We build welding cells for small and mid-sized fabrication shops, and sell them from a catalogue with our own controller and welding source. We now buy in the arm, and want our own: a floor-mounted six-axis arc welding robot, with its wire feeder and torch.

1. Volume is 400 a year. It is a mid-priced product, so cost matters, but not ahead of reliability.
2. Payload is 3 kg at the tool flange, with 8.8 N m about the forearm's roll and the wrist's bend, and 2.9 N m about the last axis.
3. Reach is 1.9 m from the swivel axis to the wrist's bend axis.
4. Speed: at least 150°/s on the three main axes, 300°/s on roll and bend, 450°/s on the last. Swivel at least ±150°, last axis ±180°.
5. It returns to a taught point within ±0.1 mm.
6. Pointing straight ahead, the wrist and the 450 mm of arm behind it pass through a 220 mm square opening. No cable may snag there.
7. Total mass is under 320 kg.
8. It stands on our plinths: four M16 anchors on a 335 mm square.
9. It takes our controller's cables: 200 V motor power (size 10B), position signals (M23), feeder (M17).
10. It welds with 0.6 and 0.8 mm wire at up to 15 m/min and 200 A, from a 60 mm² lead, with gas at 0.2 bar. The feeder's mounting survives a 100 N pull on the wire conduit and 200 N pressing down on its rear end.
11. After a power cut it holds its pose and still knows it, even if it is serviced meanwhile.
12. If a drive runs away, each main axis is stopped mechanically, without help from motor or brake, before anything else is hit.
13. Spatter must not reach drives, nor fingers the feeder's live metal.
14. We are a machining and sheet-metal shop. There is no money for permanent moulds, and we cannot grind gear teeth. Two fitters with a crane assemble it.

# The design

**What the load asks**

The wrist moments correspond to 3 kg held 0.3 m from the bend axis (3 × 9.81 × 0.3 = 8.8 N m). The shoulder has the hardest job. I budget 35 kg for the lower arm, 43 for the elbow with its feeder, 18 for the forearm, 5 for the wrist and 3 for the load. Stretched out level, that is 9.81 × (35 × 0.38 + 43 × 0.76 + 18 × 1.3 + 5 × 1.85 + 3 × 2.05) = about 830 N m. It is an estimate until the castings are weighed, but it sizes the drive.

For reach I set the shoulder 150 mm ahead of the swivel, the lower arm at 760, the forearm line 200 above the elbow axis and the wrist 970 along it. Straightened, that is 150 + 760 + √(200² + 970²) = 1,900 mm.

**Where the torch cable goes**

The cable decides the whole front half. Outside the arm, a 14 mm torch hose with a bend radius of eight diameters stands about 110 mm off the side. Added to a fork 190 wide that makes 300, and the opening is 220. So the cable runs through the forearm, and the roll drive must be hollow. I choose a size 40 strain-wave unit with a 46 bore. A steel guard tube inside it leaves 40 mm for the hose and the 11 mm wrist harness.

The wrist motors could sit at the elbow and drive through nested shafts round the cable. That means two long tubes with their bearings, to keep two 0.7 kg motors off the forearm. In the fork those motors load the elbow with only 0.7 × 9.81 × (0.57 + 0.65) = 8 N m, so they lie across the fork and drive by toothed belts on its sides. Each motor is 116 long and the fork is 124 clear inside. A cast bulkhead shuts this bay off from the arc, and a printed guide carries the cable past the motors.

The last axis turns on a hollow spindle. A rotary coupling ends the torch cable there, so only the roll twists it: 150° over 1.2 m.

**The harness through the swivel**

A motor on the swivel axis is the simplest drive, but then the harness must pass through the deck beside it, and a slot for 340° of travel would cut the deck through. I use a hollow cycloidal reducer and set the motor 108 mm aside on a 24:84 gear pair. The harness rises inside a fixed tube as loose greased strands. Two runs, 780 and 860 mm long with their loops in the base, keep the twist to about 170 / 0.78 = 220° per metre.

**Six drives**

| Axis | Motor, N m | Ratio | Rated at axis, N m | Needed, N m | Motor rpm at speed |
|---|---|---|---|---|---|
| Swivel | 8.3 | 129 | 820 | acceleration only | 3,640 at 170°/s |
| Shoulder | 11.5 | 111 | 1,000 | 830 | 3,145 at 170°/s |
| Elbow | 2.4 | 153 | 290 | about 190 | 4,460 at 175°/s |
| Roll | 1.27 | 89 | 32 | 8.8, and about 6 for the bent wrist | 5,060 at 340°/s |
| Bend | 0.32 | 100 | 22 | 8.8, and about 6 for the wrist itself | 5,670 at 340°/s |
| Twist | 0.32 | 24 | 6 | 2.9 | 2,080 at 520°/s |

The shoulder motor runs to 3,200 rpm, so it has almost no speed to spare. The roll looks generous, but the strain-wave unit's drag may take 1.4 of the 2.27 N m at its input. The swivel sees about 140 kg m² with the arm stretched. Its 2,000 N m peak gives 14 rad/s², or full speed in about 0.2 s.

Cycloidal units carry the three main joints on their own bearings, so the castings need flat faces, pilots and bolt circles there, but no bearing seats. At the bend, five M3 screws at 3 kN on a 31 mm radius hold 5 × 3,000 × 0.15 × 0.031 = 70 N m by friction, against a 56 N m peak.

As we cannot grind teeth, I hob the large gears last, from tempered 42CrMo4, so that no quench moves them. Of the gears we cut, only the pinions are case-hardened.

**Links**

Welded steel would avoid patterns. But 3 mm steel weighs as much as nearly 9 mm of aluminium, and every joint needs thick flanges, bosses and a cable way. Sand castings give these in one piece, and 400 a year pays for patterns but not for dies. The base is grey iron and the turret ductile iron, since weight there does little harm. Lower arm, elbow housing, forearm tube, fork and wrist body are A356; the forearm tube has 7 mm walls. Flat covers are laser-cut sheet. The belt covers and the elbow motor's cover are cast, for their shape. One hood of folded 2 mm sheet covers the two large motors on the turret. In a single blank its roof over the swivel motor and the wall beside the shoulder motor would need the same metal, so these two are a second sheet with one bend, welded on. The hood is also welded to a 4 mm foot, which four M5 screws hold on the rim round the shoulder motor.

**Feeder and live metal**

The feeder sits behind the elbow, close to the forearm line. Its body carries the welding current, so an acetal plate, an acetal sheet and phenolic bushes separate it from shelf and motor, and an ABS cover closes it in. The wire runs 36 mm from the roll's axis. At 900°/s that is π × 40 × 2.5 × 60 = 18.8 m/min.

**Stops**

The swivel has a 24 mm pin of 42CrMo4, struck 50 mm from its root. It bends at about 39 kN (39,000 × 50 / (24³/6) = 846 MPa) and should absorb the 610 J of stretched arm and rotor in about 6° of overrun, or 8° if the motor still pushes at its peak. It is then replaced. The shoulder has the same pin, and the elbow two polyurethane buffers.

**Building and service**

The swivel reducer goes into the turret first. The crane lowers both on the base, and they are bolted from below. Shoulder drive, lower arm and a pre-built elbow follow. Fork and wrist are built on the bench, with belts tensioned and their harness plugged in, then bolted to the forearm tube. Torch, harness, feeder and covers come last. The motor hood follows the greasing, as the swivel's grease ports lie under it. The battery hangs under a hatch on the connector box. The board has a second battery socket, so the new pack is connected before the old one is removed.

**Check against the brief**

- Volume and tooling: met, with foundry patterns and jigs but no permanent moulds. Cost: not costed. Reliability: not shown; the life of reducers, belts and twisted cables has to be worked out, then proved by an endurance run.
- Payload moments: met on paper on all three wrist axes. The shoulder's 830 of 1,000 N m rests on budgeted masses.
- Reach: met, 1,900 mm.
- Speeds: met on paper, 170, 170, 175, 340, 340 and 520°/s. Swivel ±170° and last axis ±200°: met.
- Repeatability: to be tested. On the last axis, 0.07 mm of play at its spur gear and 0.03 at the bevels add up to 7 minutes of arc, or ±0.08 mm at the wire's tip. At full reach the swivel gears can add 0.09, and a minute of arc lost in the swivel reducer 0.55, so taught points must be approached from the same side.
- Opening: met, 194 wide over the drain screws and under 185 high, with no cable outside.
- Mass: 292 kg budgeted, 284 for the arm with its 4.5 kg motor hood and 8 for feeder and torch. To be weighed.
- Anchors: met, four 18 mm holes on a 335 mm square. Controller sockets: sizes met, 10B, M23 and M17; their pin layouts must still be matched to your cables.
- Wire: speed met, 18.8 m/min. The feed roll takes both sizes, but the tip fitted is for 0.8, so 0.6 wire needs a second tip, which the parts list does not have yet. The coupling is rated at 250 A; heating and gas flow are to be tested.
- Feeder mounting: met on paper, to be proved by a pull test. The conduit's pull puts 100 × 92 / (40 × 4²/6) = 86 MPa in the inlet stand, and 200 N on the shelf's end about 14 MPa in the shelf as a cantilever and 31 in its end plate, all in S235.
- Power cut: every axis motor has a spring brake and a battery-backed encoder. Holding is to be tested. The pose outlasts a change of battery, but an encoder unplugged in service is cut off from the pack and loses its count of turns. That part of the need stays open: each encoder needs a backup cell on its own side of the plug, and the model has none.
- Runaway: the swivel should pass, to be tested. The shoulder misses. With the motor off its pin needs about 8° of overrun, and the arm meets the connector box about 4° past the limit leaning back, and the turret's disc 1.4° past it leaning forward, so it still needs its drive and brake. If the motor pushes, the pin barely slows it: with a lever of 0.1 m at most it holds 39,000 × 0.1 = 3,900 N m, and the motor's peak of 2,600 and up to 830 of weight leave 470. At full forward lean the elbow axis is also 760 × cos 25° = 689 mm below the shoulder, or 184 below the robot's foot, so on a low plinth the floor comes before the stop. The elbow misses in part: at some roll angles a belt cover touches the lower arm at −88°, before the buffer has taken a run at more than half speed. Before release the shoulder needs a stronger stop, and both axes a smaller working range, which the brief allows. Each stop must end a full-speed run, with the motor pushing, before the arm meets box or disc, the elbow the floor under the lowest plinth, whose height I still need, or the belt cover the lower arm; the folded lifting pose changes with it. The model does not have these changes yet: it still shows the present shoulder stop, shoulder and elbow ranges and lifting pose.
- Spatter and fingers: belts, gears and all six axis motors are covered, and the feeder is boxed in; to be tested with a 12 mm probe. The two large motors are far from the arc, but spatter can fly the arm's length to them, so they share a sheet-steel hood. It is open below and has air holes in its back; its clearance to the feeder and the folded forearm, and the motors' heat, are to be tested.
- Assembly by two fitters: to be tested on the first unit.

design.py (build123d, millimetres) builds the pieces and their assembly, and ends with product, the parts list, where each made piece names the folder of its shop programs. Its other words: bodies: what moves as one, the first standing still; joins: how the copies of a body hold; joints: a tree, each at 0 in the pose drawn; couples: gears, screws, belts and cables; cables: drawn only; order: each copy with the way it comes from, and how far; show: about six seconds of the product at work; stands: false if it is held, hung or bolted down; mounted: what a wall, door or bench holds; yearly: how many are made in a year; spec: the ratings, loads, sizes and flows of such a product; drives: what moves each axis; tools: tool points with their payload; unit: two parts of one bought reducer or screw; harnesses: wires and cables with their ends, holds and runs, cut to length. Part 1 of 6:

FILE: design.py
"""Six-axis arc welding robot with a hollow wrist: 3 kg payload, 1.9 m reach, wire feeder and torch."""
import math
from bisect import bisect
from dataclasses import dataclass
from functools import cache
from itertools import accumulate, groupby

from build123d import *


# ---------------------------------------------------------------- axes and pose
SHOULDER = (150, 505)  # axis 2: ahead of axis 1, above the floor
ARM_LENGTH = 760  # axis 2 to axis 3
RISE = 200  # axis 3 to the forearm's line
FOREARM_LENGTH = 970  # axis 3 to axis 5
TWIST_OFFSET = 30  # axis 5 to axis 6
FLANGE_REACH = 200  # axis 5 to the tool flange
LEAN, PITCH, DROOP = 40, 18.5, 78  # lower arm back from upright, forearm above level, flange down from the forearm's line

WORLD = Location()
ARM = Pos(SHOULDER[0], 0, SHOULDER[1]) * Rot(0, -LEAN, 0)  # z up the lower arm
ELBOW = ARM * Pos(0, 0, ARM_LENGTH) * Rot(0, LEAN - PITCH, 0)  # x along the forearm, from axis 3
FOREARM = ELBOW * Pos(0, 0, RISE)  # x is axis 4
FEEDER_SHIFT = (14, 0, 36)  # the wire line from axis 4
FEEDER = FOREARM * Pos(FEEDER_SHIFT)  # x along the welding wire
WRIST = FOREARM * Pos(FOREARM_LENGTH, 0, 0) * Rot(0, DROOP, 0)  # x toward the flange, from axis 5
TOOL = WRIST * Pos(0, 0, TWIST_OFFSET) * Rot(0, 90, 0)  # z is axis 6

STOCK = 3  # machining stock on castings
DRAFT = 1.5
SLIP, WIDE_SLIP = 0.04, 0.1  # a pilot is this much under its bore; a large milled one
TIGHT, SMALL_TIGHT = 0.02, 0.01  # a bearing's seat is this much under its outer ring; a miniature bearing's
DIAMOND_FLANK = 55  # of a diamond pin's relieved head
GAP = 0.05  # running gap inside bought units
MIDDLE = [(0, 0)]
COARSE = {3: 0.5, 4: 0.7, 5: 0.8, 6: 1, 8: 1.25, 10: 1.5, 12: 1.75}  # ISO 261 pitches
CLEARANCE = {3: 3.4, 4: 4.5, 5: 5.5, 6: 6.6, 8: 9, 10: 11, 12: 13.5, 16: 18}  # ISO 273 holes
WAYS = {"+X": (1, 0, 0), "-X": (-1, 0, 0), "+Y": (0, 1, 0), "-Y": (0, -1, 0), "+Z": (0, 0, 1), "-Z": (0, 0, -1)}
SKETCH_PLANES = {"X": Plane.YZ, "Y": Plane.XZ, "Z": Plane.XY}


# ---------------------------------------------------------------- places and outlines
def spot(up, level, at=(0, 0)):
    """The point at level along the axis of up; at holds its other two coordinates."""
    point = list(at)
    point.insert("XYZ".index(up[1]), level)
    return Vector(*point)


def frame(up, level, at=(0, 0)):
    """A place at that point, with its z along up."""
    return Plane(spot(up, level, at), x_dir=WAYS["+Y" if up[1] == "X" else "+X"], z_dir=WAYS[up]).location


def radial(up, level, at, centre=(0, 0)):
    """The same place, with its x pointing away from centre."""
    return Plane(spot(up, level, at), x_dir=spot(up, level, at) - spot(up, level, centre), z_dir=WAYS[up]).location


def polar(radius, angle, centre=(0, 0)):
    return centre[0] + radius * math.cos(math.radians(angle)), centre[1] + radius * math.sin(math.radians(angle))


def circle(d, count, start=0, centre=(0, 0)):
    return [polar(d / 2, start + 360 * k / count, centre) for k in range(count)]


def grid(us, vs):
    return [(u, v) for u in us for v in vs]


def oblong(u0, u1, v0, v1, radius):
    return [(u0, v0, radius), (u1, v0, radius), (u1, v1, radius), (u0, v1, radius)]


def inset(corners, by):
    """The same corners, with every side moved in."""
    moved = []
    for before, here, after in zip(corners[-1:] + corners, corners, corners[1:] + corners[:1]):
        a, b = ((Vector(*p[:2]) - Vector(*here[:2])).normalized() for p in (before, after))
        turn = b.cross(a).Z
        corner = Vector(*here[:2]) + (a + b) * (by / turn)
        moved.append((corner.X, corner.Y, max(here[2] - by * math.copysign(1, turn), 0) if here[2] else 0))
    return moved


def wrapped(circles):
    """The face inside a band laid anticlockwise round circles (u, v, r); a negative r is a hollow, 0 a corner."""
    spans = []
    for a, b in zip(circles, circles[1:] + circles[:1]):
        normal = math.degrees(math.atan2(b[1] - a[1], b[0] - a[0]) - math.acos((a[2] - b[2]) / math.dist(a[:2], b[:2])))
        spans.append((Vector(polar(a[2], normal, a)), Vector(polar(b[2], normal, b))))
    with BuildSketch() as sketch:
        with BuildLine():
            for (start, end), (following, _) in zip(spans, spans[1:] + spans[:1]):
                Line(start, end)
                if (following - end).length > 1e-6:
                    TangentArc(end, following, tangent=end - start)
        make_face()
    return sketch.face()


def outline(corners):
    """The face inside corners (u, v, radius), listed anticlockwise."""
    circles = []
    for before, here, after in zip(corners[-1:] + corners, corners, corners[1:] + corners[:1]):
        a, b = ((Vector(*p[:2]) - Vector(*here[:2])).normalized() for p in (before, after))
        turn = b.cross(a).Z
        centre = Vector(*here[:2]) + (a + b) * (here[2] / abs(turn))
        if not circles or math.dist(circles[-1][:2], (centre.X, centre.Y)) > 1e-6:
            circles.append((centre.X, centre.Y, math.copysign(here[2], turn)))
    return wrapped(circles)


def slab(up, start, end, shape, edge=0, draft=DRAFT):
    """An outline drawn along up from start to end, with draft, and its far edge rounded."""
    plane = SKETCH_PLANES[up[1]]
    with BuildPart() as part:
        extrude(shape if isinstance(shape, Face) else outline(shape), abs(end - start), taper=draft)
        if edge:
            fillet(max(part.faces().filter_by(Plane.XY), key=lambda face: abs(face.center().Z)).edges(), edge)
        if part.part.center().Z * plane.z_dir.dot(Vector(WAYS[up])) < 0:
            mirror(about=Plane.XY, mode=Mode.REPLACE)
    return Pos(spot(up, start)) * plane.location * part.part


def turned(profile, place=WORLD):
    """A body of revolution about z from points (diameter, z) or (diameter, z, corner radius)."""
    with BuildPart() as part:
        with BuildSketch(Plane.XZ) as sketch:
            Polygon(*[(p[0] / 2, p[1]) for p in profile], align=None)
            for d, z, radius in (p for p in profile if len(p) == 3):
                fillet(sketch.vertices().sort_by_distance((d / 2, z, 0))[0], radius)
        revolve(axis=Axis.Z)
    return part.part if place is WORLD else place * part.part


def rod(up, start, end, d, at=(0, 0)):
    return turned([(0, 0), (d, 0), (d, abs(end - start)), (0, abs(end - start))], frame(up, start, at))


def boss(up, start, end, d, at=(0, 0), edge=2):
    """A round cast boss, d across at its top."""
    high = abs(end - start)
    return turned([(0, 0), (d + 2 * high * math.tan(math.radians(2)), 0), (d, high, edge), (0, high)], frame(up, start, at))


def steps(start, *lands, lead=0.5, bore=False):
    """The profile of a stepped shaft or bore from z = start through lands (diameter, to z), with a lead-in chamfer on each open edge."""
    points, way = [], 1 if bore else -1
    for k, (d, end) in enumerate(lands):
        before, after = (min(lead, way * (lands[j][0] - d) / 4) if 0 <= j < len(lands) else lead for j in (k - 1, k + 1))
        points += [(d + 2 * way * before, start), (d, start + before)] if before > 0.1 else [(d, start)]
        points += [(d, end - after), (d + 2 * way * after, end)] if after > 0.1 else [(d, end)]
        start = end
    return points


def lathed(outside, inside=None):
    return turned(outside + (inside or [(0, outside[0][1]), (0, outside[-1][1])])[::-1])


# ---------------------------------------------------------------- sculpted bodies
def section(x, y0, y1, z0, z1, n, mid):
    """The outline across x: y0 to y1 wide at the parting height mid, z0 to z1 high. n: 2 an ellipse, 6 nearly square."""
    y, half, edges = (y0 + y1) / 2, (y1 - y0) / 2, []
    turns = [k * math.pi / 400 for k in range(401)]
    rise = [abs(math.sin(t)) ** (2 / n) if 0 < k < 400 else 0 for k, t in enumerate(turns)]
    for high in (z1 - mid, z0 - mid):
        lean = math.tan(math.radians(2 * DRAFT)) * abs(high) * min(n - 2, 1)
        fine = [Vector(x, y + (half - lean * r) * math.copysign(abs(math.cos(t)) ** (2 / n), math.cos(t)), mid + high * r) for t, r in zip(turns, rise)]
        run = [0, *accumulate(math.hypot((b - a).Y / half, (b - a).Z / high) for a, b in zip(fine, fine[1:]))]
        marks = [(bisect(run, s := run[-1] * k / 16) - 1, s) for k in range(1, 16)]
        points = [fine[0], *(fine[i] + (fine[i + 1] - fine[i]) * ((s - run[i]) / (run[i + 1] - run[i])) for i, s in marks), fine[-1]]
        ways = [Vector(0, -lean, way * high) * (run[-1] / 16) for way in (1, -1)]
        edges.append(Edge.make_spline(points, ways, parameters=list(range(17)), scale=False))
    return Wire(edges)


def sculpted(rows, mid, plane, count=20):
    """A smooth solid through rows (x, y0, y1, z0, z1, n) in plane, lofted at even steps on curves that never overshoot them."""
    gaps = [b[0] - a[0] for a, b in zip(rows, rows[1:])]
    rates = [[(v - u) / h for u, v in zip(a, b)] for a, b, h in zip(rows, rows[1:], gaps)]
    slopes = [rates[0], *([2 * p * q / (p + q) if p * q > 0 else 0 for p, q in zip(a, b)] for a, b in zip(rates, rates[1:])), rates[-1]]
    wires = []
    for i in range(count):
        x = rows[0][0] + i * sum(gaps) / (count - 1)
        k = min(bisect([r[0] for r in rows], x), len(gaps)) - 1
        t, h = (x - rows[k][0]) / gaps[k], gaps[k]
        row = [(1 + 2 * t) * (1 - t) ** 2 * a + t * (1 - t) ** 2 * h * p + t * t * (3 - 2 * t) * b + t * t * (t - 1) * h * q
               for a, b, p, q in zip(rows[k], rows[k + 1], slopes[k], slopes[k + 1])]
        wires.append(plane * section(*row, mid))
    return Solid.make_loft(wires)


UPRIGHT = Plane((0, 0, 0), x_dir=(0, 0, 1), z_dir=(0, 1, 0))  # rows are (z, x0, x1, y0, y1, n)
BACKWARD = Plane((0, 0, 0), x_dir=(-1, 0, 0), z_dir=(0, 1, 0))  # rows are (-x, z0, z1, y0, y1, n)


# ---------------------------------------------------------------- machined features
@dataclass
class Feature:
    """Cut from the side up, at each point of at, with its floor (holes: their mouth) at level."""
    name: str
    up: str
    level: float
    at: list

    def places(self, above=0):
        return [frame(self.up, self.level, p) * Pos(0, 0, above) for p in self.at]


@dataclass
class Pad(Feature):
    """A milled face or window."""
    size: tuple
    high: float = STOCK + 2
    corner: float = 10

    def shape(self):
        u, v = self.size
        return slab("+Z", 0, self.high, oblong(-u / 2, u / 2, -v / 2, v / 2, self.corner), draft=0)


@dataclass
class Seat(Feature):
    """A round face or bore. cored: the hole that the blank has; spigot: what stays standing; lead: the chamfer of a fit."""
    d: float
    high: float = STOCK + 2
    cored: float = 0
    lead: float = 0
    spigot: float = 0

    def shape(self):
        mouth = [(self.d, self.high - self.lead)] if self.lead else []
        return turned([(self.spigot, 0), (self.d, 0), *mouth, (self.d + 2 * self.lead, self.high), (self.spigot, self.high)])


@dataclass
class BackFace(Feature):
    """A round face on the far side of a flange. A disc cutter of the size tool goes down past the flange, aside further out than at."""
    d: float
    tool: float
    aside: float = 0
    high: float = 4

    def shape(self):
        return rod("-Z", 0, -self.high, self.d)


@dataclass
class Pockets(Feature):
    """A face that an end mill of the size tool cuts out, count times round at."""
    face: Face
    count: int
    high: float
    tool: float

    def places(self, above=0):
        return [place * Rot(0, 0, 360 * k / self.count) for place in super().places(above) for k in range(self.count)]

    def shape(self):
        return plate(self.high, self.face)


@dataclass
class Drilled(Feature):
    d: float
    depth: float
    ream: bool = False
    over: float = 0  # metal that stands above the mouth
    flat: bool = False  # its floor is a shoulder

    def shape(self):
        return turned([(0, self.over), (0, -self.depth - point(self.d) * (not self.flat)), (self.d, -self.depth), (self.d, self.over)])


@dataclass
class Bored(Feature):
    """A rough hole that the boring head takes to size, in line with another."""
    d: float
    depth: float

    def shape(self):
        return rod("-Z", 0, -self.depth, self.d)


@dataclass
class Tapped(Feature):
    d: float
    depth: float

    def core(self):
        """The tap drill, and its depth."""
        return round(self.d - COARSE[self.d] + 0.01, 1), self.depth + 3 * COARSE[self.d]

    def shape(self):
        core, deep = self.core()
        return turned([(0, 0), (0, -deep - point(core)), (core, -deep), (core, -self.depth), (self.d, -self.depth), (self.d, 0)])

    def threads(self):
        return [thread(False, self.d, COARSE[self.d], a.position, b.position) for a, b in zip(self.places(), self.places(-self.depth))]


def point(d):
    """The length of a 140 degree drill point."""
    return d / 2 * math.tan(math.radians(20))


def cuts(features):
    return [place * shape for feature in features for shape in [feature.shape()] for place in feature.places()]


def machined(blank, rooms, features):
    """A blank, less its cored rooms, less its machined features."""
    with BuildPart() as part:
        add(blank)
        for room in rooms:
            add(room, mode=Mode.SUBTRACT)
        for _, alike in groupby(features, key=lambda feature: feature.up if isinstance(feature, Tapped) else feature):
            add(cuts(alike), mode=Mode.SUBTRACT)
    return part.part


def thread(male, d, pitch, start, end):
    ends = [list(p) if isinstance(p, Vector) else [0, 0, p] for p in (start, end)]
    return {"male": male, "d": d, "pitch": pitch, "from": ends[0], "to": ends[1]}


# ---------------------------------------------------------------- bought drive units
@dataclass(frozen=True)
class Motor:
    """An AC servo motor: flange face at z = 0, shaft toward +z, sockets toward +x."""
    square: float
    pilot: float
    pcd: float
    screw: float
    flange: float
    shaft: float
    reach: float
    stator: float
    brake: float
    encoder: float
    socket: float  # how far the sockets stand out

    def holes(self, centre=(0, 0)):
        return circle(self.pcd, 4, 45, centre)

    def power_mouth(self):
        return self.square / 2 + self.socket, 0, -round(0.65 * self.stator)

    def encoder_mouth(self):
        return self.cap() / 2 + self.socket, 0, -self.stator - self.brake - self.encoder / 2

    def cap(self):
        return min(self.square - 4, 90)


@dataclass(frozen=True)
class Reducer:
    """A reducer with its own output bearing: output face at z = 0, input side toward +z. Its bolt circles are evenly spaced"""
    output: float
    case: float
    flange: float
    levels: tuple  # the case begins, the flange begins and ends, the case ends
    case_pcd: float
    case_screw: float
    output_pcd: float
    output_screw: float
    output_count: int
    bore: float

    def case_holes(self, centre=(0, 0)):
        return circle(self.case_pcd, 12, 15, centre)

    def output_holes(self, centre=(0, 0)):
        return circle(self.output_pcd, self.output_count, 0, centre)

    def tapped(self):
        return Tapped("output", "-Z", 0, self.output_holes(), self.output_screw, 2 * self.output_screw + 2)


LARGE_MOTOR = Motor(130, 110, 145, 8, 12, 22, 58, 95, 40, 30, 14)  # 1.3 kW
SHOULDER_MOTOR = Motor(130, 110, 145, 8, 12, 22, 58, 128, 42, 30, 14)  # 1.8 kW
ELBOW_MOTOR = Motor(80, 70, 90, 6, 8, 19, 40, 90, 42, 28, 5)  # 750 W
ROLL_MOTOR = Motor(60, 50, 70, 5, 6, 14, 30, 60, 28, 26, 5)  # 400 W
WRIST_MOTOR = Motor(40, 30, 46, 4, 6, 8, 19, 62, 32, 22, 3)  # 100 W
SWIVEL_RV = Reducer(190, 210, 250, (8, 28, 50, 66), 233, 10, 155, 12, 9, 71)  # size 100C
SHOULDER_RV = Reducer(182, 208, 244, (8, 21, 43, 67), 226, 10, 140, 12, 9, 0)  # size 110E
ELBOW_RV = Reducer(135, 160, 190, (8, 23, 43, 63), 175, 8, 100, 10, 9, 0)  # size 40E
ROLL_WAVE = Reducer(140, 140, 170, (26, 26, 52, 66), 158, 6, 96, 6, 8, 46)  # size 40, hollow
BEND_WAVE = Reducer(70, 72, 90, (14, 40, 44, 44), 82, 3, 62, 3, 8, 0)  # size 20
SWIVEL_RATIO, SHOULDER_RATIO, ELBOW_RATIO, ROLL_RATIO, BEND_RATIO = 36.75, 111, 153, 50, 50  # of the reducers
SWIVEL_GEARS = (2, 24, 84)  # module, pinion, gear
ROLL_GEARS = (1, 42, 75)
TWIST_GEARS = (0.8, 17, 102)
BEVEL_GEARS = (1, 15, 30)
# Backlash, taken off each gear of a pair. The wheels are hobbed last from tempered steel, so no quench moves them; only the pinions are hardened
SWIVEL_BACKLASH, ROLL_BACKLASH = 0.07, 0.05  # the pilots' play takes 0.07 of the swivel pair's 0.14 at most; that is 0.09 at full reach
TWIST_BACKLASH, BEVEL_BACKLASH = 0.035, 0.015  # the pilots take 0.05 of the spur pair's 0.07 at most; shims set the bevels: 7 minutes of arc, 0.08 each way at the wire's tip
BELT_PITCH, BELT_WIDTH, PULLEY_TEETH = 5, 9, (15, 30)  # HTD 5M


def centres(gears):
    return gears[0] * (gears[1] + gears[2]) / 2


CONDUIT = 42  # outside of the harness conduit
GLAND_HOLES = 48  # square of the conduit gland's screws
BRACKET_PITCH = 16  # between a harness bracket's screws
ZERO = 6  # each axis is zeroed in the reference pose, by a pin or key of this size in both its links
# The stop pins of axes 1 and 2, met half a degree beyond each limit. The sleeve cushions a touch at teaching speed. At full speed the tough pin bends,
# 50 from its root, at 39 kN, and is then replaced: on axis 1 it takes 610 J (arm and rotor) in 6 degrees of overrun. Axis 2 has less room to overrun, and needs its brake too
STOP, STOP_DEPTH, STOP_HIGH, STOP_LEVER, BUFFER, BUFFER_HIGH = 24, 40, 66, 50, 30, 20


def grease_port(up, level, at, depth):
    """The M6 inlet or vent of a grease chamber. The chambers' fixed faces are closed with liquid gasket."""
    return [Drilled("grease way", up, level, at, 5, depth), Tapped("grease port", up, level, at, 6, 8)]


def zero_notch(up, level, at, high=7, long=16):
    return Pad("zero notch", up, level, [at], (long, ZERO), high, 2)


def gland_holes(centre):
    return circle(GLAND_HOLES * math.sqrt(2), 4, 45, centre)


# ---------------------------------------------------------------- base
FOOT, FOOT_HIGH, ANCHOR_PITCH = 375, 32, 335
DRUM, DRUM_TOP, DRUM_WALL = 384, 166, 12
DECK_UNDER, SWIVEL_FACE = 72, 90  # the deck that carries the swivel reducer
PILOT_DEPTH = 5  # of the reducers' outputs
PANEL_X, BOX_HALF, BOX_TOP, TOWER_FRONT = -334, 108, 214, -234
PANEL_WINDOW = oblong(-76, 76, 26, 186, 10)
PANEL_SCREWS = grid((-86, 86), (30, 106, 182))
HATCH_X = -284
HATCH_SCREWS = grid((HATCH_X - 16, HATCH_X + 16), (-68, 68))
ANCHORS = grid((-ANCHOR_PITCH / 2, ANCHOR_PITCH / 2), (-ANCHOR_PITCH / 2, ANCHOR_PITCH / 2))
SWIVEL_TUBE, SWIVEL_TUBE_SCREWS = 65, circle(84, 4, 45)
BASE_BRACKET, BASE_EARTH = (-165, 14), (-158, -46)
SWIVEL_ZERO = polar(DRUM / 2 - 7, 135)
TRAY, TRAY_EAR, TRAY_FACE, TRAY_SCREWS = 360, 28, 6, circle(390, 4, 45)
# Grease pumped in on the turret goes down through the swivel reducer into a sump, and leaves by this drain on the far side
DRAIN, DRAIN_FACE, DRAIN_START, SUMP, SUMP_DEPTH = (-13, 81), 192, 75, 128, 2
DRAIN_RIB = oblong(DRAIN[0] - 11, DRAIN[0] + 11, 80, 188, 4)
BASE_CUTS = [
    Pad("mounting face", "-Z", 0, [(-72, 0)], (600, 450), corner=40),
    Seat("deck underside", "-Z", DECK_UNDER, MIDDLE, 190, cored=58),
    Seat("harness bracket seat", "-Z", DECK_UNDER, [BASE_BRACKET], 48),
    Seat("earth seat", "-Z", DECK_UNDER, [BASE_EARTH], 30),
    Drilled("M16 anchor holes", "-Z", 0, ANCHORS, CLEARANCE[16], FOOT_HIGH + 1),
    Drilled("reducer bolts", "-Z", DECK_UNDER, SWIVEL_RV.output_holes(), CLEARANCE[12], 23),
    Tapped("guard tube screws", "-Z", DECK_UNDER, SWIVEL_TUBE_SCREWS, 5, 11),
    Tapped("harness bracket screws", "-Z", DECK_UNDER, circle(BRACKET_PITCH, 2, 0, BASE_BRACKET), 4, 9),
    Tapped("earth screw", "-Z", DECK_UNDER, [BASE_EARTH], 6, 10),
    Seat("tray seats", "-Z", TRAY_FACE, TRAY_SCREWS, 42, TRAY_FACE),
    Tapped("tray screws", "-Z", TRAY_FACE, TRAY_SCREWS, 5, 10),
    Seat("deck top", "+Z", SWIVEL_FACE + PILOT_DEPTH, MIDDLE, 216, cored=176),
    Seat("reducer seat", "+Z", SWIVEL_FACE, MIDDLE, SWIVEL_RV.output, PILOT_DEPTH, 58, 1),
    Seat("grease sump", "+Z", SWIVEL_FACE - SUMP_DEPTH, MIDDLE, SUMP, SUMP_DEPTH, 58),
    Seat("way to the drain", "+Z", SWIVEL_FACE - SUMP_DEPTH, [(DRAIN[0], DRAIN_START - 6)], 24, SUMP_DEPTH),
    Seat("guard tube bore", "+Z", DECK_UNDER - 1, MIDDLE, SWIVEL_TUBE + 1, SWIVEL_FACE - SUMP_DEPTH - DECK_UNDER + 1, 58, 0.5),
    Seat("drain mouth", "+Z", DRAIN[1] - 2, [(DRAIN[0], DRAIN_START)], 8, SWIVEL_FACE - SUMP_DEPTH - DRAIN[1] + 2),
    Seat("anchor spot faces", "+Z", FOOT_HIGH - 2, ANCHORS, 32, cored=16),
    Pad("hatch face", "+Z", BOX_TOP, [(HATCH_X, 0)], (130, 260), corner=40),
    Tapped("hatch screws", "+Z", BOX_TOP, HATCH_SCREWS, 5, 10),
    Drilled("zero pin", "+Z", DRUM_TOP, [SWIVEL_ZERO], ZERO, 12, True),
    Pad("panel face", "-X", PANEL_X, [(0, 110)], (260, 270), 6, 40),
    Tapped("panel screws", "-X", PANEL_X, PANEL_SCREWS, 5, 10),
    Seat("drain face", "+Y", DRAIN_FACE, [DRAIN], 22),
    Drilled("grease drain", "+Y", DRAIN_FACE, [DRAIN], 10.3, DRAIN_FACE - DRAIN_START + 2),
    Tapped("drain plug", "+Y", DRAIN_FACE, [DRAIN], 12, 16),
]


@cache
def base_blank():
    inner, boss_top = DRUM - 2 * DRUM_WALL, SWIVEL_FACE + PILOT_DEPTH + STOCK
    with BuildPart() as part:
        add(slab("+Z", -STOCK, FOOT_HIGH, oblong(-FOOT / 2, FOOT / 2, -FOOT / 2, FOOT / 2, 20), 4))
        add(turned([(0, -STOCK), (DRUM + 9, -STOCK), (DRUM, DRUM_TOP, 4), (0, DRUM_TOP)]))
        add(slab("+Z", -STOCK, DRUM_TOP - 8, oblong(-300, -120, 3 - BOX_HALF, BOX_HALF - 3, 16), 8))
        add(slab("+Z", -STOCK, BOX_TOP + STOCK, oblong(PANEL_X - 5.5, TOWER_FRONT, -BOX_HALF, BOX_HALF, 16), 6, 1))
        add(turned([(0, SWIVEL_FACE + STOCK), (182, SWIVEL_FACE + STOCK), (184, boss_top), (208, boss_top), (212, SWIVEL_FACE - 2, 4),
                    (inner - 4, SWIVEL_FACE - 2, 8), (inner, DRUM_TOP + 1), (0, DRUM_TOP + 1)]), mode=Mode.SUBTRACT)
        add(slab("+Z", SWIVEL_FACE - 6, DISC_UNDER - STOP_HIGH - 3, oblong(120, 186, -32, 32, 5), 3))  # the swivel stop: a low lug between deck and drum
        add(slab("+Z", SWIVEL_FACE + 6, DISC_UNDER - STOP_LEVER, oblong(129, 186, -11.5, 11.5, 3), 2))
        add(slab("+Z", SWIVEL_FACE - 6, SWIVEL_FACE + 2, DRAIN_RIB, 3))
    return part.part


@cache
def base_room():
    """The cable room under the deck and in the connector box."""
    with BuildPart() as part:
        add(slab("+Z", -STOCK - 1, DRUM_TOP - 20, oblong(-290, -150, -88, 88, 14), 8))
        add(boss("+Z", -STOCK - 2, DRUM_TOP, DRUM - 2), mode=Mode.SUBTRACT)
        add(slab("+Z", -STOCK - 1, BOX_TOP - 16, oblong(PANEL_X + 12, TOWER_FRONT - 12, -80, 80, 14), 6))
        add(slab("+Z", -STOCK - 1, DECK_UNDER, oblong(-240, -120, -70, 70, 14), 8))
        add(turned([(0, -STOCK - 1), (DRUM - 18, -STOCK - 1), (DRUM - 24, DECK_UNDER + 2, 10), (186, DECK_UNDER + 2), (180, DECK_UNDER - STOCK),
                    (60, DECK_UNDER - STOCK), (59, SWIVEL_FACE + 10), (0, SWIVEL_FACE + 10)]))
        add(slab("-X", PANEL_X + 24, PANEL_X - 12, PANEL_WINDOW))
        add(slab("+Z", BOX_TOP - 30, BOX_TOP + 8, oblong(HATCH_X - 21, HATCH_X + 21, -58, 58, 10)))
        add(boss("-Z", DECK_UNDER + 6, DECK_UNDER - STOCK, 42, BASE_BRACKET), mode=Mode.SUBTRACT)
        add(boss("-Z", DECK_UNDER + 6, DECK_UNDER - STOCK, 24, BASE_EARTH), mode=Mode.SUBTRACT)
        add(slab("-Z", DECK_UNDER + 6, DECK_UNDER - 2, DRAIN_RIB, 3), mode=Mode.SUBTRACT)
    return part.part


def make_base():
    return machined(base_blank(), [base_room()], BASE_CUTS)


# ---------------------------------------------------------------- turret
DISC, DISC_UNDER, DISC_TOP = 450, 170, 220
TURRET_FACE = SWIVEL_FACE + SWIVEL_RV.levels[2]  # lies on the swivel reducer's case
SWIVEL_MOTOR_AT, SWIVEL_MOTOR_FACE = (0, centres(SWIVEL_GEARS)), 232
CHAMBER_ROOF = 200  # over the swivel gears
PINION_WELL_FLOOR = TURRET_FACE + 14  # under the pinion's screw; the well opens into the reducer's bore
ARM_FACE = -105  # y of both reducer outputs, and of the lower arm's parting
CHEEK, CHEEK_FACE = 276, ARM_FACE + SHOULDER_RV.levels[2]
PEDESTAL = [(212, -194, 196, -108, 100, 2.6), (240, -180, 198, -86, 74, 3.2), (280, -162, 208, -72, 50, 3.8), (330, -130, 230, -63, 28, 4.2),
            (400, -76, 260, -58, 14, 4.5), (460, -28, 274, -57, 10, 4.5), (545, 26, 274, -56, 9, 4.5)]
PEDESTAL_ROOM = [(235, -160, 180, -66, 110, 3.4), (280, -142, 192, -56, 95, 3.8), (330, -110, 212, -48, 80, 4.2), (400, -56, 240, -44, 60, 4.5),
                 (445, -20, 246, -43, 55, 4.5)]
TURRET_GLAND, TURRET_GLAND_FACE = (-37, 297), -80
# It is slung from both eyes, folded to shoulder -20, elbow -86 and bend 180: the centre of mass then lies between them, 65 under their line
EYE_AT, EYE_FACE = (-160, 0), 332
STOP_ANGLE = 247.5
SHOULDER_BUFFER = polar(153, STOP_ANGLE, SHOULDER)
SWIVEL_BUFFER, SWIVEL_BUFFER_FACE, SHOULDER_BUFFER_FACE = (-160, 0), DISC_UNDER, -34
WELL, WELL_WALL, WELL_FACE = (-78, 132, 342), 12, 36  # the harness well over the guard tube: its back, front and top
WELL_SCREWS = grid((WELL[0] + WELL_WALL / 2, WELL[1] - WELL_WALL / 2), (252, 330))
WELL_OUTLET, WELL_OUTLET_AT = 40, (0, 302)  # to the motors of axes 1 and 2
TURRET_BRACKET, TURRET_BRACKET_FACE = (85, 302), -42
PORT, SIDE_PORT, SIDE_PORT_FACE, FRONT_PORT, FRONT_PORT_FACE = 22, (85, 258), -84, (0, 272), 208
CHEEK_TOP, TOP_EYE, SHOULDER_NIPPLE = 655, (SHOULDER[0] + 14, -16), (SHOULDER[0] - 20, -28)  # a second eye replaces this hole's screw for transport
SHOULDER_WALL = 24  # between the motor and the grease chamber
CHEEK_RIM, MOTOR_HOOD_SCREWS = 15, grid((-101, 101), (-48, 48))  # the rim round the shoulder motor carries the motor hood; its screws, from axis 2
SWIVEL_PORTS, SHOULDER_VENT = grid((-72, 72), [50]), [polar(80, 0, SHOULDER)]
TURRET_CUTS = [
    Seat("swivel reducer face", "-Z", TURRET_FACE, MIDDLE, 280, cored=200),
    Seat("swivel reducer bore", "-Z", TURRET_FACE + 18, MIDDLE, SWIVEL_RV.case, 18, 180, 1),
    Seat("seal face", "-Z", CHAMBER_ROOF, MIDDLE, 100, cored=66),
    Seat("seal bore", "-Z", CHAMBER_ROOF + 8, MIDDLE, 80, 8, 66, 0.8),
    Pad("swivel stop face", "-Z", SWIVEL_BUFFER_FACE, [(SWIVEL_BUFFER[0] - 6, 0)], (54, 90)),
    Drilled("swivel grease ways", "-Z", CHAMBER_ROOF + 8, SWIVEL_PORTS, 8, 14, over=3),
    Tapped("swivel reducer bolts", "-Z", TURRET_FACE, SWIVEL_RV.case_holes(), 10, 21),
    Drilled("swivel stop pin", "-Z", SWIVEL_BUFFER_FACE, [SWIVEL_BUFFER], STOP, STOP_DEPTH, True, flat=True),
    Drilled("zero pin", "-Z", DISC_TOP - 15, [SWIVEL_ZERO], ZERO, 18, True),
    Pad("swivel motor face", "+Z", SWIVEL_MOTOR_FACE, [(0, SWIVEL_MOTOR_AT[1] + 8)], (158, 152), 7),
    Seat("swivel motor pilot", "+Z", SWIVEL_MOTOR_FACE - 6, [SWIVEL_MOTOR_AT], LARGE_MOTOR.pilot, 6, 0, 0.8),
    Seat("eye bolt face", "+Z", EYE_FACE, [EYE_AT], 40),
    Pad("top pad", "+Z", CHEEK_TOP, [(SHOULDER[0], -28)], (100, 90)),
    Tapped("eye bolt", "+Z", EYE_FACE, [EYE_AT], 12, 24),
    Tapped("lifting hole", "+Z", CHEEK_TOP, [TOP_EYE], 12, 24),
    *grease_port("+Z", CHEEK_TOP, [SHOULDER_NIPPLE], 59),
    Seat("shoulder reducer face", "-Y", CHEEK_FACE, [SHOULDER], CHEEK + 6, cored=198),
    Seat("shoulder reducer bore", "-Y", CHEEK_FACE + 26, [SHOULDER], SHOULDER_RV.case, 26, 186, 1),
    Seat("shoulder stop boss", "-Y", CHEEK_FACE, [SHOULDER_BUFFER], 64),
    Seat("room for the stop pin to bend", "-Y", SHOULDER_BUFFER_FACE, [SHOULDER_BUFFER], 42, SHOULDER_BUFFER_FACE - CHEEK_FACE),
    Seat("gland face", "-Y", TURRET_GLAND_FACE, [TURRET_GLAND], 90),
    Seat("harness way", "-Y", -48, [TURRET_GLAND], 46, 32),
    Seat("side port face", "-Y", SIDE_PORT_FACE, [SIDE_PORT], 40),
    Drilled("side port", "-Y", SIDE_PORT_FACE, [SIDE_PORT], PORT, 32),
    Tapped("shoulder reducer bolts", "-Y", CHEEK_FACE, SHOULDER_RV.case_holes(SHOULDER), 10, 21),
    Drilled("shoulder stop pin", "-Y", SHOULDER_BUFFER_FACE, [SHOULDER_BUFFER], STOP, STOP_DEPTH, True, flat=True),
    Tapped("gland screws", "-Y", TURRET_GLAND_FACE, gland_holes(TURRET_GLAND), 4, 10),
    Seat("shoulder motor face", "+Y", 0, [SHOULDER], 186),
    Seat("shoulder motor pilot", "+Y", -SHOULDER_WALL - 2, [SHOULDER], LARGE_MOTOR.pilot, SHOULDER_WALL + 2, 98, 0.8),
    Seat("harness bracket seat", "+Y", TURRET_BRACKET_FACE, [TURRET_BRACKET], 46, 24),
    Tapped("shoulder motor screws", "+Y", 0, LARGE_MOTOR.holes(SHOULDER), 8, 15),
    Tapped("motor hood screws", "+Y", CHEEK_RIM, [(SHOULDER[0] + u, SHOULDER[1] + v) for u, v in MOTOR_HOOD_SCREWS], 5, 10),
    *grease_port("+Y", 0, SHOULDER_VENT, SHOULDER_WALL + 2),
    Tapped("harness bracket screws", "+Y", TURRET_BRACKET_FACE, circle(BRACKET_PITCH, 2, 0, TURRET_BRACKET), 4, 9),
    Drilled("front port", "+X", FRONT_PORT_FACE, [FRONT_PORT], PORT, 26, over=5),
    Seat("front port face", "+X", FRONT_PORT_FACE, [FRONT_PORT], 40, 10),
    zero_notch("+X", SHOULDER[0] + CHEEK / 2 - 7, (CHEEK_FACE + 3, SHOULDER[1])),
]
TURRET_TAPS = [  # beside the well's rim
    Tapped("swivel motor screws", "+Z", SWIVEL_MOTOR_FACE, LARGE_MOTOR.holes(SWIVEL_MOTOR_AT), 8, 15),
    Tapped("swivel grease ports", "+Z", SWIVEL_MOTOR_FACE, SWIVEL_PORTS, 6, 8),
    Tapped("well cover screws", "+Y", WELL_FACE, WELL_SCREWS, 4, 10),
]


def well_walls(start):
    """Sides and roof of the harness well, from y = start to its rim."""
    shape = oblong(*WELL[:2], DISC_TOP - 6, WELL[2], 6)
    return pieced([slab("+Y", start, WELL_FACE, shape, draft=0)],
                  [slab("+Y", start, WELL_FACE, oblong(WELL[0] + WELL_WALL, WELL[1] - WELL_WALL, DISC_UNDER, WELL[2] - WELL_WALL, 4), draft=0),
                   rod("+X", WELL[1] - WELL_WALL, WELL[1], WELL_OUTLET, WELL_OUTLET_AT)])


def skirt_bosses():
    """The pinion's well and the stop pin's post under the disc."""
    return [boss("-Z", 215, 152, 82, SWIVEL_MOTOR_AT, 6), slab("-Z", 215, SWIVEL_BUFFER_FACE - STOCK, wrapped([(*SWIVEL_BUFFER, 29), (-124, -24, 14), (-124, 24, 14)]), 2)]


@cache
def turret_blank():
    with BuildPart() as part:
        add(turned([(0, TURRET_FACE - STOCK), (272, TURRET_FACE - STOCK), (276, DISC_UNDER), (DISC, DISC_UNDER, 3), (DISC - 2, DISC_TOP - 2, 12), (0, DISC_TOP + 10)]))
        add(sculpted(PEDESTAL, 0, UPRIGHT))
        add(turned([(0, CHEEK_FACE - STOCK), (CHEEK - 4, CHEEK_FACE - STOCK, 6), (CHEEK, 0), (CHEEK - 1, CHEEK_RIM, 11), (0, CHEEK_RIM)], frame("+Y", 0, SHOULDER)))
        add(slab("+Y", 0, 182, oblong(-78, 78, 204, SWIVEL_MOTOR_FACE + 2 * STOCK, 9), 4, 1))  # the swivel motor's bed
        add(skirt_bosses())
        for up, eye, top in (("-Y", -20, -52), ("+Y", 20, 7)):
            add(slab(up, 0, eye, oblong(EYE_AT[0] - 19, -100, 222, EYE_FACE + STOCK, 8), 6))
            add(slab(up, 0, top, oblong(SHOULDER[0] - 34, SHOULDER[0] + 34, 620, CHEEK_TOP + STOCK, 8), 4))
        add(boss("-Y", -40, TURRET_GLAND_FACE - STOCK, 84, TURRET_GLAND))
        add(boss("-Y", -50, SIDE_PORT_FACE - STOCK, 36, SIDE_PORT))
        add(boss("-Y", -40, CHEEK_FACE - STOCK + 1, 58, SHOULDER_BUFFER))
        add(well_walls(0))
        add(turned([(0, 0), (40, 0), (36, 30, 2), (0, 32)], frame("+X", FRONT_PORT_FACE - 27, FRONT_PORT)))
        add(boss("-Y", 20, STOCK, 188, SHOULDER), mode=Mode.SUBTRACT)
    return part.part


@cache
def turret_rooms():
    """Under the disc with the gear chamber, in the pedestal, and behind the shoulder reducer."""
    low = TURRET_FACE - STOCK
    with BuildPart() as under:
        add(turned([(274, low - 1), (DISC - 22, low - 1), (DISC - 26, 205, 8), (280, 208, 8)]))
        add(skirt_bosses(), mode=Mode.SUBTRACT)
    with BuildPart() as chamber:
        add(turned([(0, low - 1), (204, low - 1), (203, TURRET_FACE + 15), (188, TURRET_FACE + 15), (186, CHAMBER_ROOF + 8, 6), (104, CHAMBER_ROOF + 8, 4),
                    (96, CHAMBER_ROOF - STOCK), (69, CHAMBER_ROOF - STOCK), (68, 240), (0, 240)]))
        add(turned([(0, PINION_WELL_FLOOR), (34, PINION_WELL_FLOOR), (35, 170), (62, 170), (59, 240), (0, 240)], frame("+Z", 0, SWIVEL_MOTOR_AT)))
    with BuildPart() as pedestal:
        add(sculpted(PEDESTAL_ROOM, 0, UPRIGHT))
        add(rod("+Y", -80, 16, CHEEK - 16, SHOULDER), mode=Mode.SUBTRACT)
        add(slab("+Y", -70, 10, wrapped([(*SHOULDER_BUFFER, 31), (*polar(122, STOP_ANGLE, SHOULDER), 34)]), 4), mode=Mode.SUBTRACT)
        add(well_walls(-80), mode=Mode.SUBTRACT)
        add(boss("+Y", -70, TURRET_BRACKET_FACE + STOCK, 42, TURRET_BRACKET), mode=Mode.SUBTRACT)
    shoulder = turned([(0, CHEEK_FACE - 6), (202, CHEEK_FACE - 6), (200, CHEEK_FACE + 23), (194, CHEEK_FACE + 23), (192, -SHOULDER_WALL, 5), (102, -SHOULDER_WALL), (100, 6), (0, 6)],
                      frame("+Y", 0, SHOULDER))
    return under.part, chamber.part, pedestal.part, shoulder


def make_turret():
    return machined(turret_blank(), turret_rooms(), TURRET_CUTS + TURRET_TAPS)


# ---------------------------------------------------------------- lower arm
BEAM = [(20, -112, 112, -226, -74, 5), (100, -98, 98, -226, -74, 5), (185, -79, 79, -226, -76, 5), (300, -71, 71, -226, -80, 5),
        (450, -69, 69, -226, -80, 5), (560, -70, 70, -226, -80, 5), (660, -76, 76, -226, -80, 5), (745, -84, 84, -226, -80, 5)]
ARM_TOP = (0, ARM_LENGTH)
HUBS = [((0, 0), 270, -136, SHOULDER_RV), (ARM_TOP, 212, -130, ELBOW_RV)]  # centre, diameter, crown, reducer
SKIRT = CHEEK_FACE - 5  # the hubs' open edge
ARM_COVER_FACE, ARM_COVER_SPAN, ARM_COVER_HALF = -200, (185, 540), 59
CHANNEL_FLOOR = -139
CHANNEL = [(-110, -10, 12), (110, -10, 12), (46, 215, 150), (46, 560, 200), (76, 760, 12), (-76, 760, 12), (-46, 560, 200), (-46, 215, 150)]
ARM_COVER_SCREWS = grid((-52.5, 52.5), (235, 380, 525))
ARM_WINDOWS = [(0, 205), (0, 365), (0, 535)]  # core print holes under the cover
ARM_CLAMPS, ARM_CLAMP_FACE, CLAMP_PITCH = (290, 450), -147, 64
BUNDLE, BUNDLE_CLAMP, BUNDLE_CLAMP_PITCH = 16, (0, 407), 40  # the bare bundle is gripped between the conduit's two lengths
HUB_GRIP, M12_WASHER, M10_WASHER = 12, (13, 24, 2.5), (10.5, 20, 2)  # the hubs' metal under the bolts' hardened washers
HUB_CAP, HUB_CAP_FACE, HUB_CAP_SCREWS = 172, -132.5, circle(70, 3, 90)
ARM_CUTS = [
    *[cut for centre, d, crown, unit in HUBS for cut in (
        Seat("hub floor", "+Y", ARM_FACE + PILOT_DEPTH, [centre], unit.flange + 2, cored=unit.output - 12),
        Seat("reducer seat", "+Y", ARM_FACE, [centre], unit.output, PILOT_DEPTH, 0, 1),
        Drilled("hub bolts", "+Y", ARM_FACE, unit.output_holes(centre), CLEARANCE[unit.output_screw], HUB_GRIP + 1),
        Seat("hub bolt counterbores", "-Y", ARM_FACE - HUB_GRIP, unit.output_holes(centre), 2 * unit.output_screw + 2, 24))],
    Seat("hub cap seat", "-Y", HUB_CAP_FACE, MIDDLE, HUB_CAP + 1),
    Seat("elbow hub recess", "-Y", -121, [ARM_TOP], 62, 10),
    Pad("cover face", "-Y", ARM_COVER_FACE, [(0, sum(ARM_COVER_SPAN) / 2)], (190, 430), corner=25),
    Pad("clamp seats", "-Y", ARM_CLAMP_FACE, grid([0], ARM_CLAMPS), (82, 28), corner=6),
    Pad("bundle clamp seat", "-Y", ARM_CLAMP_FACE, [BUNDLE_CLAMP], (66, 34), corner=6),
    Tapped("cover screws", "-Y", ARM_COVER_FACE, ARM_COVER_SCREWS, 4, 10),
    Tapped("hub cap screws", "-Y", HUB_CAP_FACE, HUB_CAP_SCREWS, 4, 10),
    Tapped("clamp screws", "-Y", ARM_CLAMP_FACE, grid((-CLAMP_PITCH / 2, CLAMP_PITCH / 2), ARM_CLAMPS) + circle(BUNDLE_CLAMP_PITCH, 2, 0, BUNDLE_CLAMP), 6, 15),
]


@cache
def lower_arm_blank():
    ridge = ARM_COVER_FACE - STOCK
    with BuildPart() as part:
        add(sculpted(BEAM, ARM_FACE, UPRIGHT, 26))
        add(slab("+X", -150, 150, [(-50, 0, 0), (-50, ARM_LENGTH, 0), (-112, ARM_LENGTH, 0), (-122, 700, 60), (ridge, ARM_COVER_SPAN[1] - 4, 0),
                                   (ridge, ARM_COVER_SPAN[0] + 3, 0), (-126, 70, 60), (-114, 0, 0)], draft=0), mode=Mode.INTERSECT)
        add(slab("+Y", ridge - 1, CHANNEL_FLOOR, CHANNEL, 5), mode=Mode.SUBTRACT)
        for z in (*ARM_CLAMPS, BUNDLE_CLAMP[1]):
            add(slab("-Y", CHANNEL_FLOOR + 2, ARM_CLAMP_FACE - STOCK, oblong(-52, 52, z - 12, z + 12, 3)))
        for centre, d, crown, unit in HUBS:
            place, floor = frame("+Y", 0, centre), ARM_FACE + PILOT_DEPTH + STOCK
            add(turned([(0, crown), (0.68 * d, crown + 1, 60), (d - 1, crown + 9, 14), (d, ARM_FACE), (d - 2, SKIRT, 2), (0, SKIRT)], place))
            add(turned([(0, ARM_FACE + STOCK), (unit.output - 8, ARM_FACE + STOCK), (unit.output - 6, floor), (unit.flange + 4, floor, 2),
                        (unit.flange + 7, SKIRT + 4), (0, SKIRT + 4)], place), mode=Mode.SUBTRACT)
    return part.part


@cache
def lower_arm_room():
    """The closed box behind the cable channel."""
    shape = [(-70, 148, 16), (70, 148, 16), (58, 280, 300), (57, 540, 300), (61, 640, 16), (-61, 640, 16), (-57, 540, 300), (-58, 280, 300)]
    with BuildPart() as part:
        add(slab("-Y", ARM_FACE, CHANNEL_FLOOR + 8, shape, 6))
        add(slab("+Y", ARM_FACE, -90, shape, 12))
        for at in ARM_WINDOWS:
            add(boss("-Y", ARM_FACE - 10, CHANNEL_FLOOR - 30, 44, at))
    return part.part


def make_lower_arm():
    return machined(lower_arm_blank(), [lower_arm_room()], ARM_CUTS + ARM_PAD_CUTS)


ARM_PAD, ARM_PAD_FACE, ARM_PAD_PITCH = (-170, 368), 63, 36  # the dark bumper on the arm's front; it stops no axis
ARM_PAD_CUTS = [
    Pad("bumper seat", "+X", ARM_PAD_FACE, [ARM_PAD], (22, 66), corner=6),
    Tapped("bumper screws", "+X", ARM_PAD_FACE, circle(ARM_PAD_PITCH, 2, 90, ARM_PAD), 5, 10),
    *[zero_notch("+X", d / 2 - 4, (SKIRT - 3, centre[1]), 4) for centre, d, crown, unit in HUBS],
]

# ---------------------------------------------------------------- elbow housing
ROLL_AXIS = (0, RISE)
ROLL_FACE = 188  # the roll unit's output face
ROLL_SEAT = ROLL_FACE - ROLL_WAVE.levels[2]
ELBOW_FRONT, ELBOW_BACK, GEAR_WALL, FEEDER_PAD = 182, -36, 81, -104
ROLL_MOTOR_AT = (0, RISE - centres(ROLL_GEARS))
ELBOW_MOTOR_FACE, MOTOR_BOX_FACE, JUNCTION_FACE = -18, 95, -190
BARREL = [(-185, 106, 294, -94, 94, 2), (-140, 102, 298, -98, 98, 2), (-88, 100, 296, -97, 97, 2.2), (-15, 90, 282, -77, 80, 4), (STOCK - ELBOW_BACK, 88, 278, -77, 77, 5.5)]
TRUNK = [(FEEDER_PAD - STOCK, -8, 12), (0, -70, 40), (78, -50, 40), (152, 100, 60), (152, 190, 12), (-28, 190, 12), (-28, 89, 3), (FEEDER_PAD - STOCK, 89, 12)]
TRUNK_ROOM = [(-82, 0, 10), (0, -50, 30), (68, -38, 30), (140, 104, 10), (140, 150, 10), (-25, 150, 10), (-25, 78, 6), (-82, 78, 10)]
HUB_ROOM, HUB_ROOM_BACK = 164, 18  # cores the hub out round the motor, to an even wall
MOTOR_BOX = [(-60, -60, 26), (58, -60, 26), (116, 116, 28), (-14, 116, 28), (-60, 60, 28)]
MOTOR_BOX_SCREWS = [(0, -54), (82, 30), (40, 110), (-54, 36)]
GLAND_TILT, ELBOW_GLAND, ELBOW_GLAND_FACE = 50, (-52, -157), 138  # on the junction box's slanted wall, seen square to it
JUNCTION = [(44, 153, 14), (88, 100, 14), (172, 100, 20), (172, 262, 20), (44, 262, 20)]
JUNCTION_ROOM = [(58, 163, 8), (98, 115, 8), (157, 115, 12), (157, 247, 12), (58, 247, 12)]
JUNCTION_SCREWS = [(54, 172), (104, 110), (160, 112), (160, 250), (56, 249)]
REAR_BAY = [(-60, 100, 44), (60, 100, 44), (60, 260, 26), (-60, 260, 26)]
REAR_SCREWS = grid((-67, 67), (150, 216))
FEEDER_PAD_SCREWS = grid((-28, 28), (44, 72))
ELBOW_BRACKET = (39, RISE)
ROLL_NIPPLE, ROLL_NIPPLE_FACE = (108, 0), 295
ELBOW_WALL = 17  # between the motor and the grease chamber
ELBOW_INLET, ELBOW_VENT, ROLL_VENT = ("-X", FEEDER_PAD, [(-39, 12)]), ("+X", 94, [(-39, -30)]), ("+Y", 95, [(ROLL_NIPPLE[0], RISE)])

ELBOW_CUTS = [
    Seat("elbow reducer face", "-Y", CHEEK_FACE, MIDDLE, 208, cored=150),
    Seat("elbow reducer bore", "-Y", CHEEK_FACE + 22, MIDDLE, ELBOW_RV.case, 22, 138, 1),
    Pad("junction lid face", "-Y", JUNCTION_FACE, [(108, 181)], (160, 200), corner=25),
    Tapped("elbow reducer bolts", "-Y", CHEEK_FACE, ELBOW_RV.case_holes(), 8, 18),
    Tapped("junction lid screws", "-Y", JUNCTION_FACE, JUNCTION_SCREWS, 4, 10),
    Pad("motor cover face", "+Y", MOTOR_BOX_FACE, [(28, 28)], (200, 200), corner=25),
    Pad("elbow motor face", "+Y", ELBOW_MOTOR_FACE, MIDDLE, (84, 84)),
    Seat("elbow motor pilot", "+Y", ELBOW_MOTOR_FACE - ELBOW_WALL - 2, MIDDLE, ELBOW_MOTOR.pilot, ELBOW_WALL + 2, 60, 0.8),
    Tapped("elbow motor screws", "+Y", ELBOW_MOTOR_FACE, ELBOW_MOTOR.holes(), 6, 10),
    Tapped("motor cover screws", "+Y", MOTOR_BOX_FACE, MOTOR_BOX_SCREWS, 4, 10),
    Seat("roll vent face", *ROLL_VENT, 14),
    *grease_port(*ROLL_VENT, 14),
    zero_notch("+Y", 91, (ELBOW_FRONT - 2, RISE), 5),
    Seat("front face", "+X", ELBOW_FRONT, [ROLL_AXIS], 196, cored=160),
    Seat("roll unit face", "+X", ROLL_SEAT, [ROLL_AXIS], ROLL_WAVE.flange + 2, ELBOW_FRONT - ROLL_SEAT, 130),
    Seat("roll unit bore", "+X", ROLL_SEAT - 20, [ROLL_AXIS], ROLL_WAVE.case, 20, 130, 1),
    Pad("rear cover face", "-X", ELBOW_BACK, [(0, 191)], (170, 200), 15),
    Pad("feeder bracket face", "-X", FEEDER_PAD, [(0, 42)], (150, 130), corner=25),
    Pad("roll motor face", "-X", GEAR_WALL, [(0, 172)], (68, 128)),
    Pad("harness bracket seat", "-X", GEAR_WALL, [(30, RISE)], (40, 44)),
    Seat("roll motor pilot", "-X", GEAR_WALL + 16, [ROLL_MOTOR_AT], ROLL_MOTOR.pilot, 16, 0, 0.5),
    Seat("roll tube way", "-X", GEAR_WALL + 14, [ROLL_AXIS], 48, 14, 38),
    Seat("seal bore", "-X", GEAR_WALL + 7, [ROLL_AXIS], 55, 7, 46, 0.5),
    Tapped("roll motor screws", "-X", GEAR_WALL, ROLL_MOTOR.holes(ROLL_MOTOR_AT), 5, 8),
    Tapped("harness bracket screws", "-X", GEAR_WALL, circle(BRACKET_PITCH, 2, 90, ELBOW_BRACKET), 4, 8),
    Tapped("rear cover screws", "-X", ELBOW_BACK, REAR_SCREWS, 4, 10),
    Tapped("feeder bracket screws", "-X", FEEDER_PAD, FEEDER_PAD_SCREWS, 8, 15),
    Tapped("roll unit screws", "+X", ROLL_SEAT, ROLL_WAVE.case_holes(ROLL_AXIS), 6, 12),
    *grease_port(*ELBOW_INLET, 39),
    Seat("elbow vent face", *ELBOW_VENT, 14, 7),
    *grease_port(*ELBOW_VENT, 35),
    zero_notch("+X", 97, (CHEEK_FACE + 3, 0), 8),
    Seat("grease nipple face", "+Z", ROLL_NIPPLE_FACE, [ROLL_NIPPLE], 14),
    Tapped("grease nipple", "+Z", ROLL_NIPPLE_FACE, [ROLL_NIPPLE], 6, 13),
]
ELBOW_GLAND_CUTS = [
    Pad("gland face", "-Z", ELBOW_GLAND_FACE, [ELBOW_GLAND], (66, 70), 8, 6),
    Seat("harness way", "-Z", ELBOW_GLAND_FACE + 18, [ELBOW_GLAND], 36, 18),
    Tapped("gland screws", "-Z", ELBOW_GLAND_FACE, gland_holes(ELBOW_GLAND), 4, 13),
]
# The stops of axis 3: a buffer on each of two lugs of the junction box meets the lower arm's flank half a degree beyond its limit
ELBOW_BUFFER, ELBOW_BUFFER_HIGH, BUFFER_STUD, BUFFER_STUD_LENGTH = 60, 30, 8, 14
ELBOW_STOP_FACE, ELBOW_STOP_Y, ELBOW_LUG_END = 114, -115, -149
ELBOW_STOPS = {8: 126, 56: -140}  # each lug's tilt, and its buffer's x, seen square to it
ELBOW_TILTED_CUTS = {GLAND_TILT: ELBOW_GLAND_CUTS} | {tilt: [
    Pad("buffer seat", "-Z", ELBOW_STOP_FACE, [(x, ELBOW_STOP_Y - 6)], (ELBOW_BUFFER + 20, ELBOW_BUFFER + 14), 6),
    Tapped("buffer stud", "-Z", ELBOW_STOP_FACE, [(x, ELBOW_STOP_Y)], BUFFER_STUD, 23)] for tilt, x in ELBOW_STOPS.items()}


def elbow_stop_lug(x):
    half, face, root = ELBOW_BUFFER / 2 + 7, ELBOW_STOP_FACE - 5, ELBOW_STOP_FACE + 40
    return slab("-Y", 0, ELBOW_LUG_END, [(x - half, face, 5), (x + half, face, 5), (x + half - 14, root, 5), (x - half + 14, root, 5)], draft=1.2)


@cache
def elbow_housing_blank():
    with BuildPart() as part:
        add(slab("-Y", 0, -58, TRUNK, 9))
        add(slab("+Y", 0, 62, TRUNK, 9))
        add(turned([(0, CHEEK_FACE - STOCK), (202, CHEEK_FACE - STOCK, 4), (206, 0), (204, 32, 18), (0, 32)], frame("+Y", 0)))
        add(slab("+Y", 20, MOTOR_BOX_FACE + STOCK, inset(MOTOR_BOX, -2)))
        add(slab("-Y", 0, JUNCTION_FACE - STOCK, JUNCTION, draft=1.2))
        add(slab("-Y", -20, -136, oblong(16, 80, 166, 248, 16), 10))
        for tilt, x in ELBOW_STOPS.items():
            add(Rot(0, tilt, 0) * elbow_stop_lug(x))
        add(sculpted(BARREL, 0, BACKWARD))
    return part.part


@cache
def elbow_housing_rooms():
    """The motor and cable room, the roll gear chamber, and the room behind the elbow reducer."""
    with BuildPart() as room:
        add(slab("+Y", -47, 52, TRUNK_ROOM, 6, 0))
        add(slab("-Y", -40, JUNCTION_FACE - 8, JUNCTION_ROOM, 0, 0))
        add(slab("+Y", -20, MOTOR_BOX_FACE + 8, inset(MOTOR_BOX, 11), 0, 0))
        add(slab("-Y", -30, -126, [(26, 176, 24), (72, 176, 8), (72, 238, 8), (26, 238, 8)], 6, 0))
        add(slab("-X", GEAR_WALL, ELBOW_BACK - 8, REAR_BAY, 0, 0))
        add(boss("+Y", ELBOW_MOTOR_FACE, HUB_ROOM_BACK, HUB_ROOM, edge=8))
        add(rod("-Y", ELBOW_MOTOR_FACE + STOCK, -70, 198), mode=Mode.SUBTRACT)
        add(rod("+X", GEAR_WALL - STOCK, 200, 192, ROLL_AXIS), mode=Mode.SUBTRACT)
    gears = turned([(0, GEAR_WALL - 6), (40, GEAR_WALL - 6), (41, GEAR_WALL + 12), (68, GEAR_WALL + 12), (72, GEAR_WALL + 14), (172, GEAR_WALL + 14, 4),
                    (172, ROLL_SEAT - 18, 4), (133, ROLL_SEAT - 18),
                    (134, ROLL_SEAT + STOCK), (165, ROLL_SEAT + STOCK), (166, ELBOW_FRONT + 8), (0, ELBOW_FRONT + 8)], frame("+X", 0, ROLL_AXIS))
    reducer = turned([(0, CHEEK_FACE - 6), (154, CHEEK_FACE - 6), (152, CHEEK_FACE + 19), (144, CHEEK_FACE + 19), (142, ELBOW_MOTOR_FACE - ELBOW_WALL, 4),
                      (64, ELBOW_MOTOR_FACE - ELBOW_WALL), (62, ELBOW_MOTOR_FACE + 6), (0, ELBOW_MOTOR_FACE + 6)], frame("+Y", 0))
    return room.part, gears, reducer


def make_elbow_housing():
    with BuildPart() as part:
        add(machined(elbow_housing_blank(), elbow_housing_rooms(), ELBOW_CUTS))
        for tilt, features in ELBOW_TILTED_CUTS.items():
            for cut in cuts(features):
                add(Rot(0, tilt, 0) * cut, mode=Mode.SUBTRACT)
    return part.part


# ---------------------------------------------------------------- cast covers: rim at z = 0, crown toward +z
COVER_WALL, COVER_GRIP = 4, 8
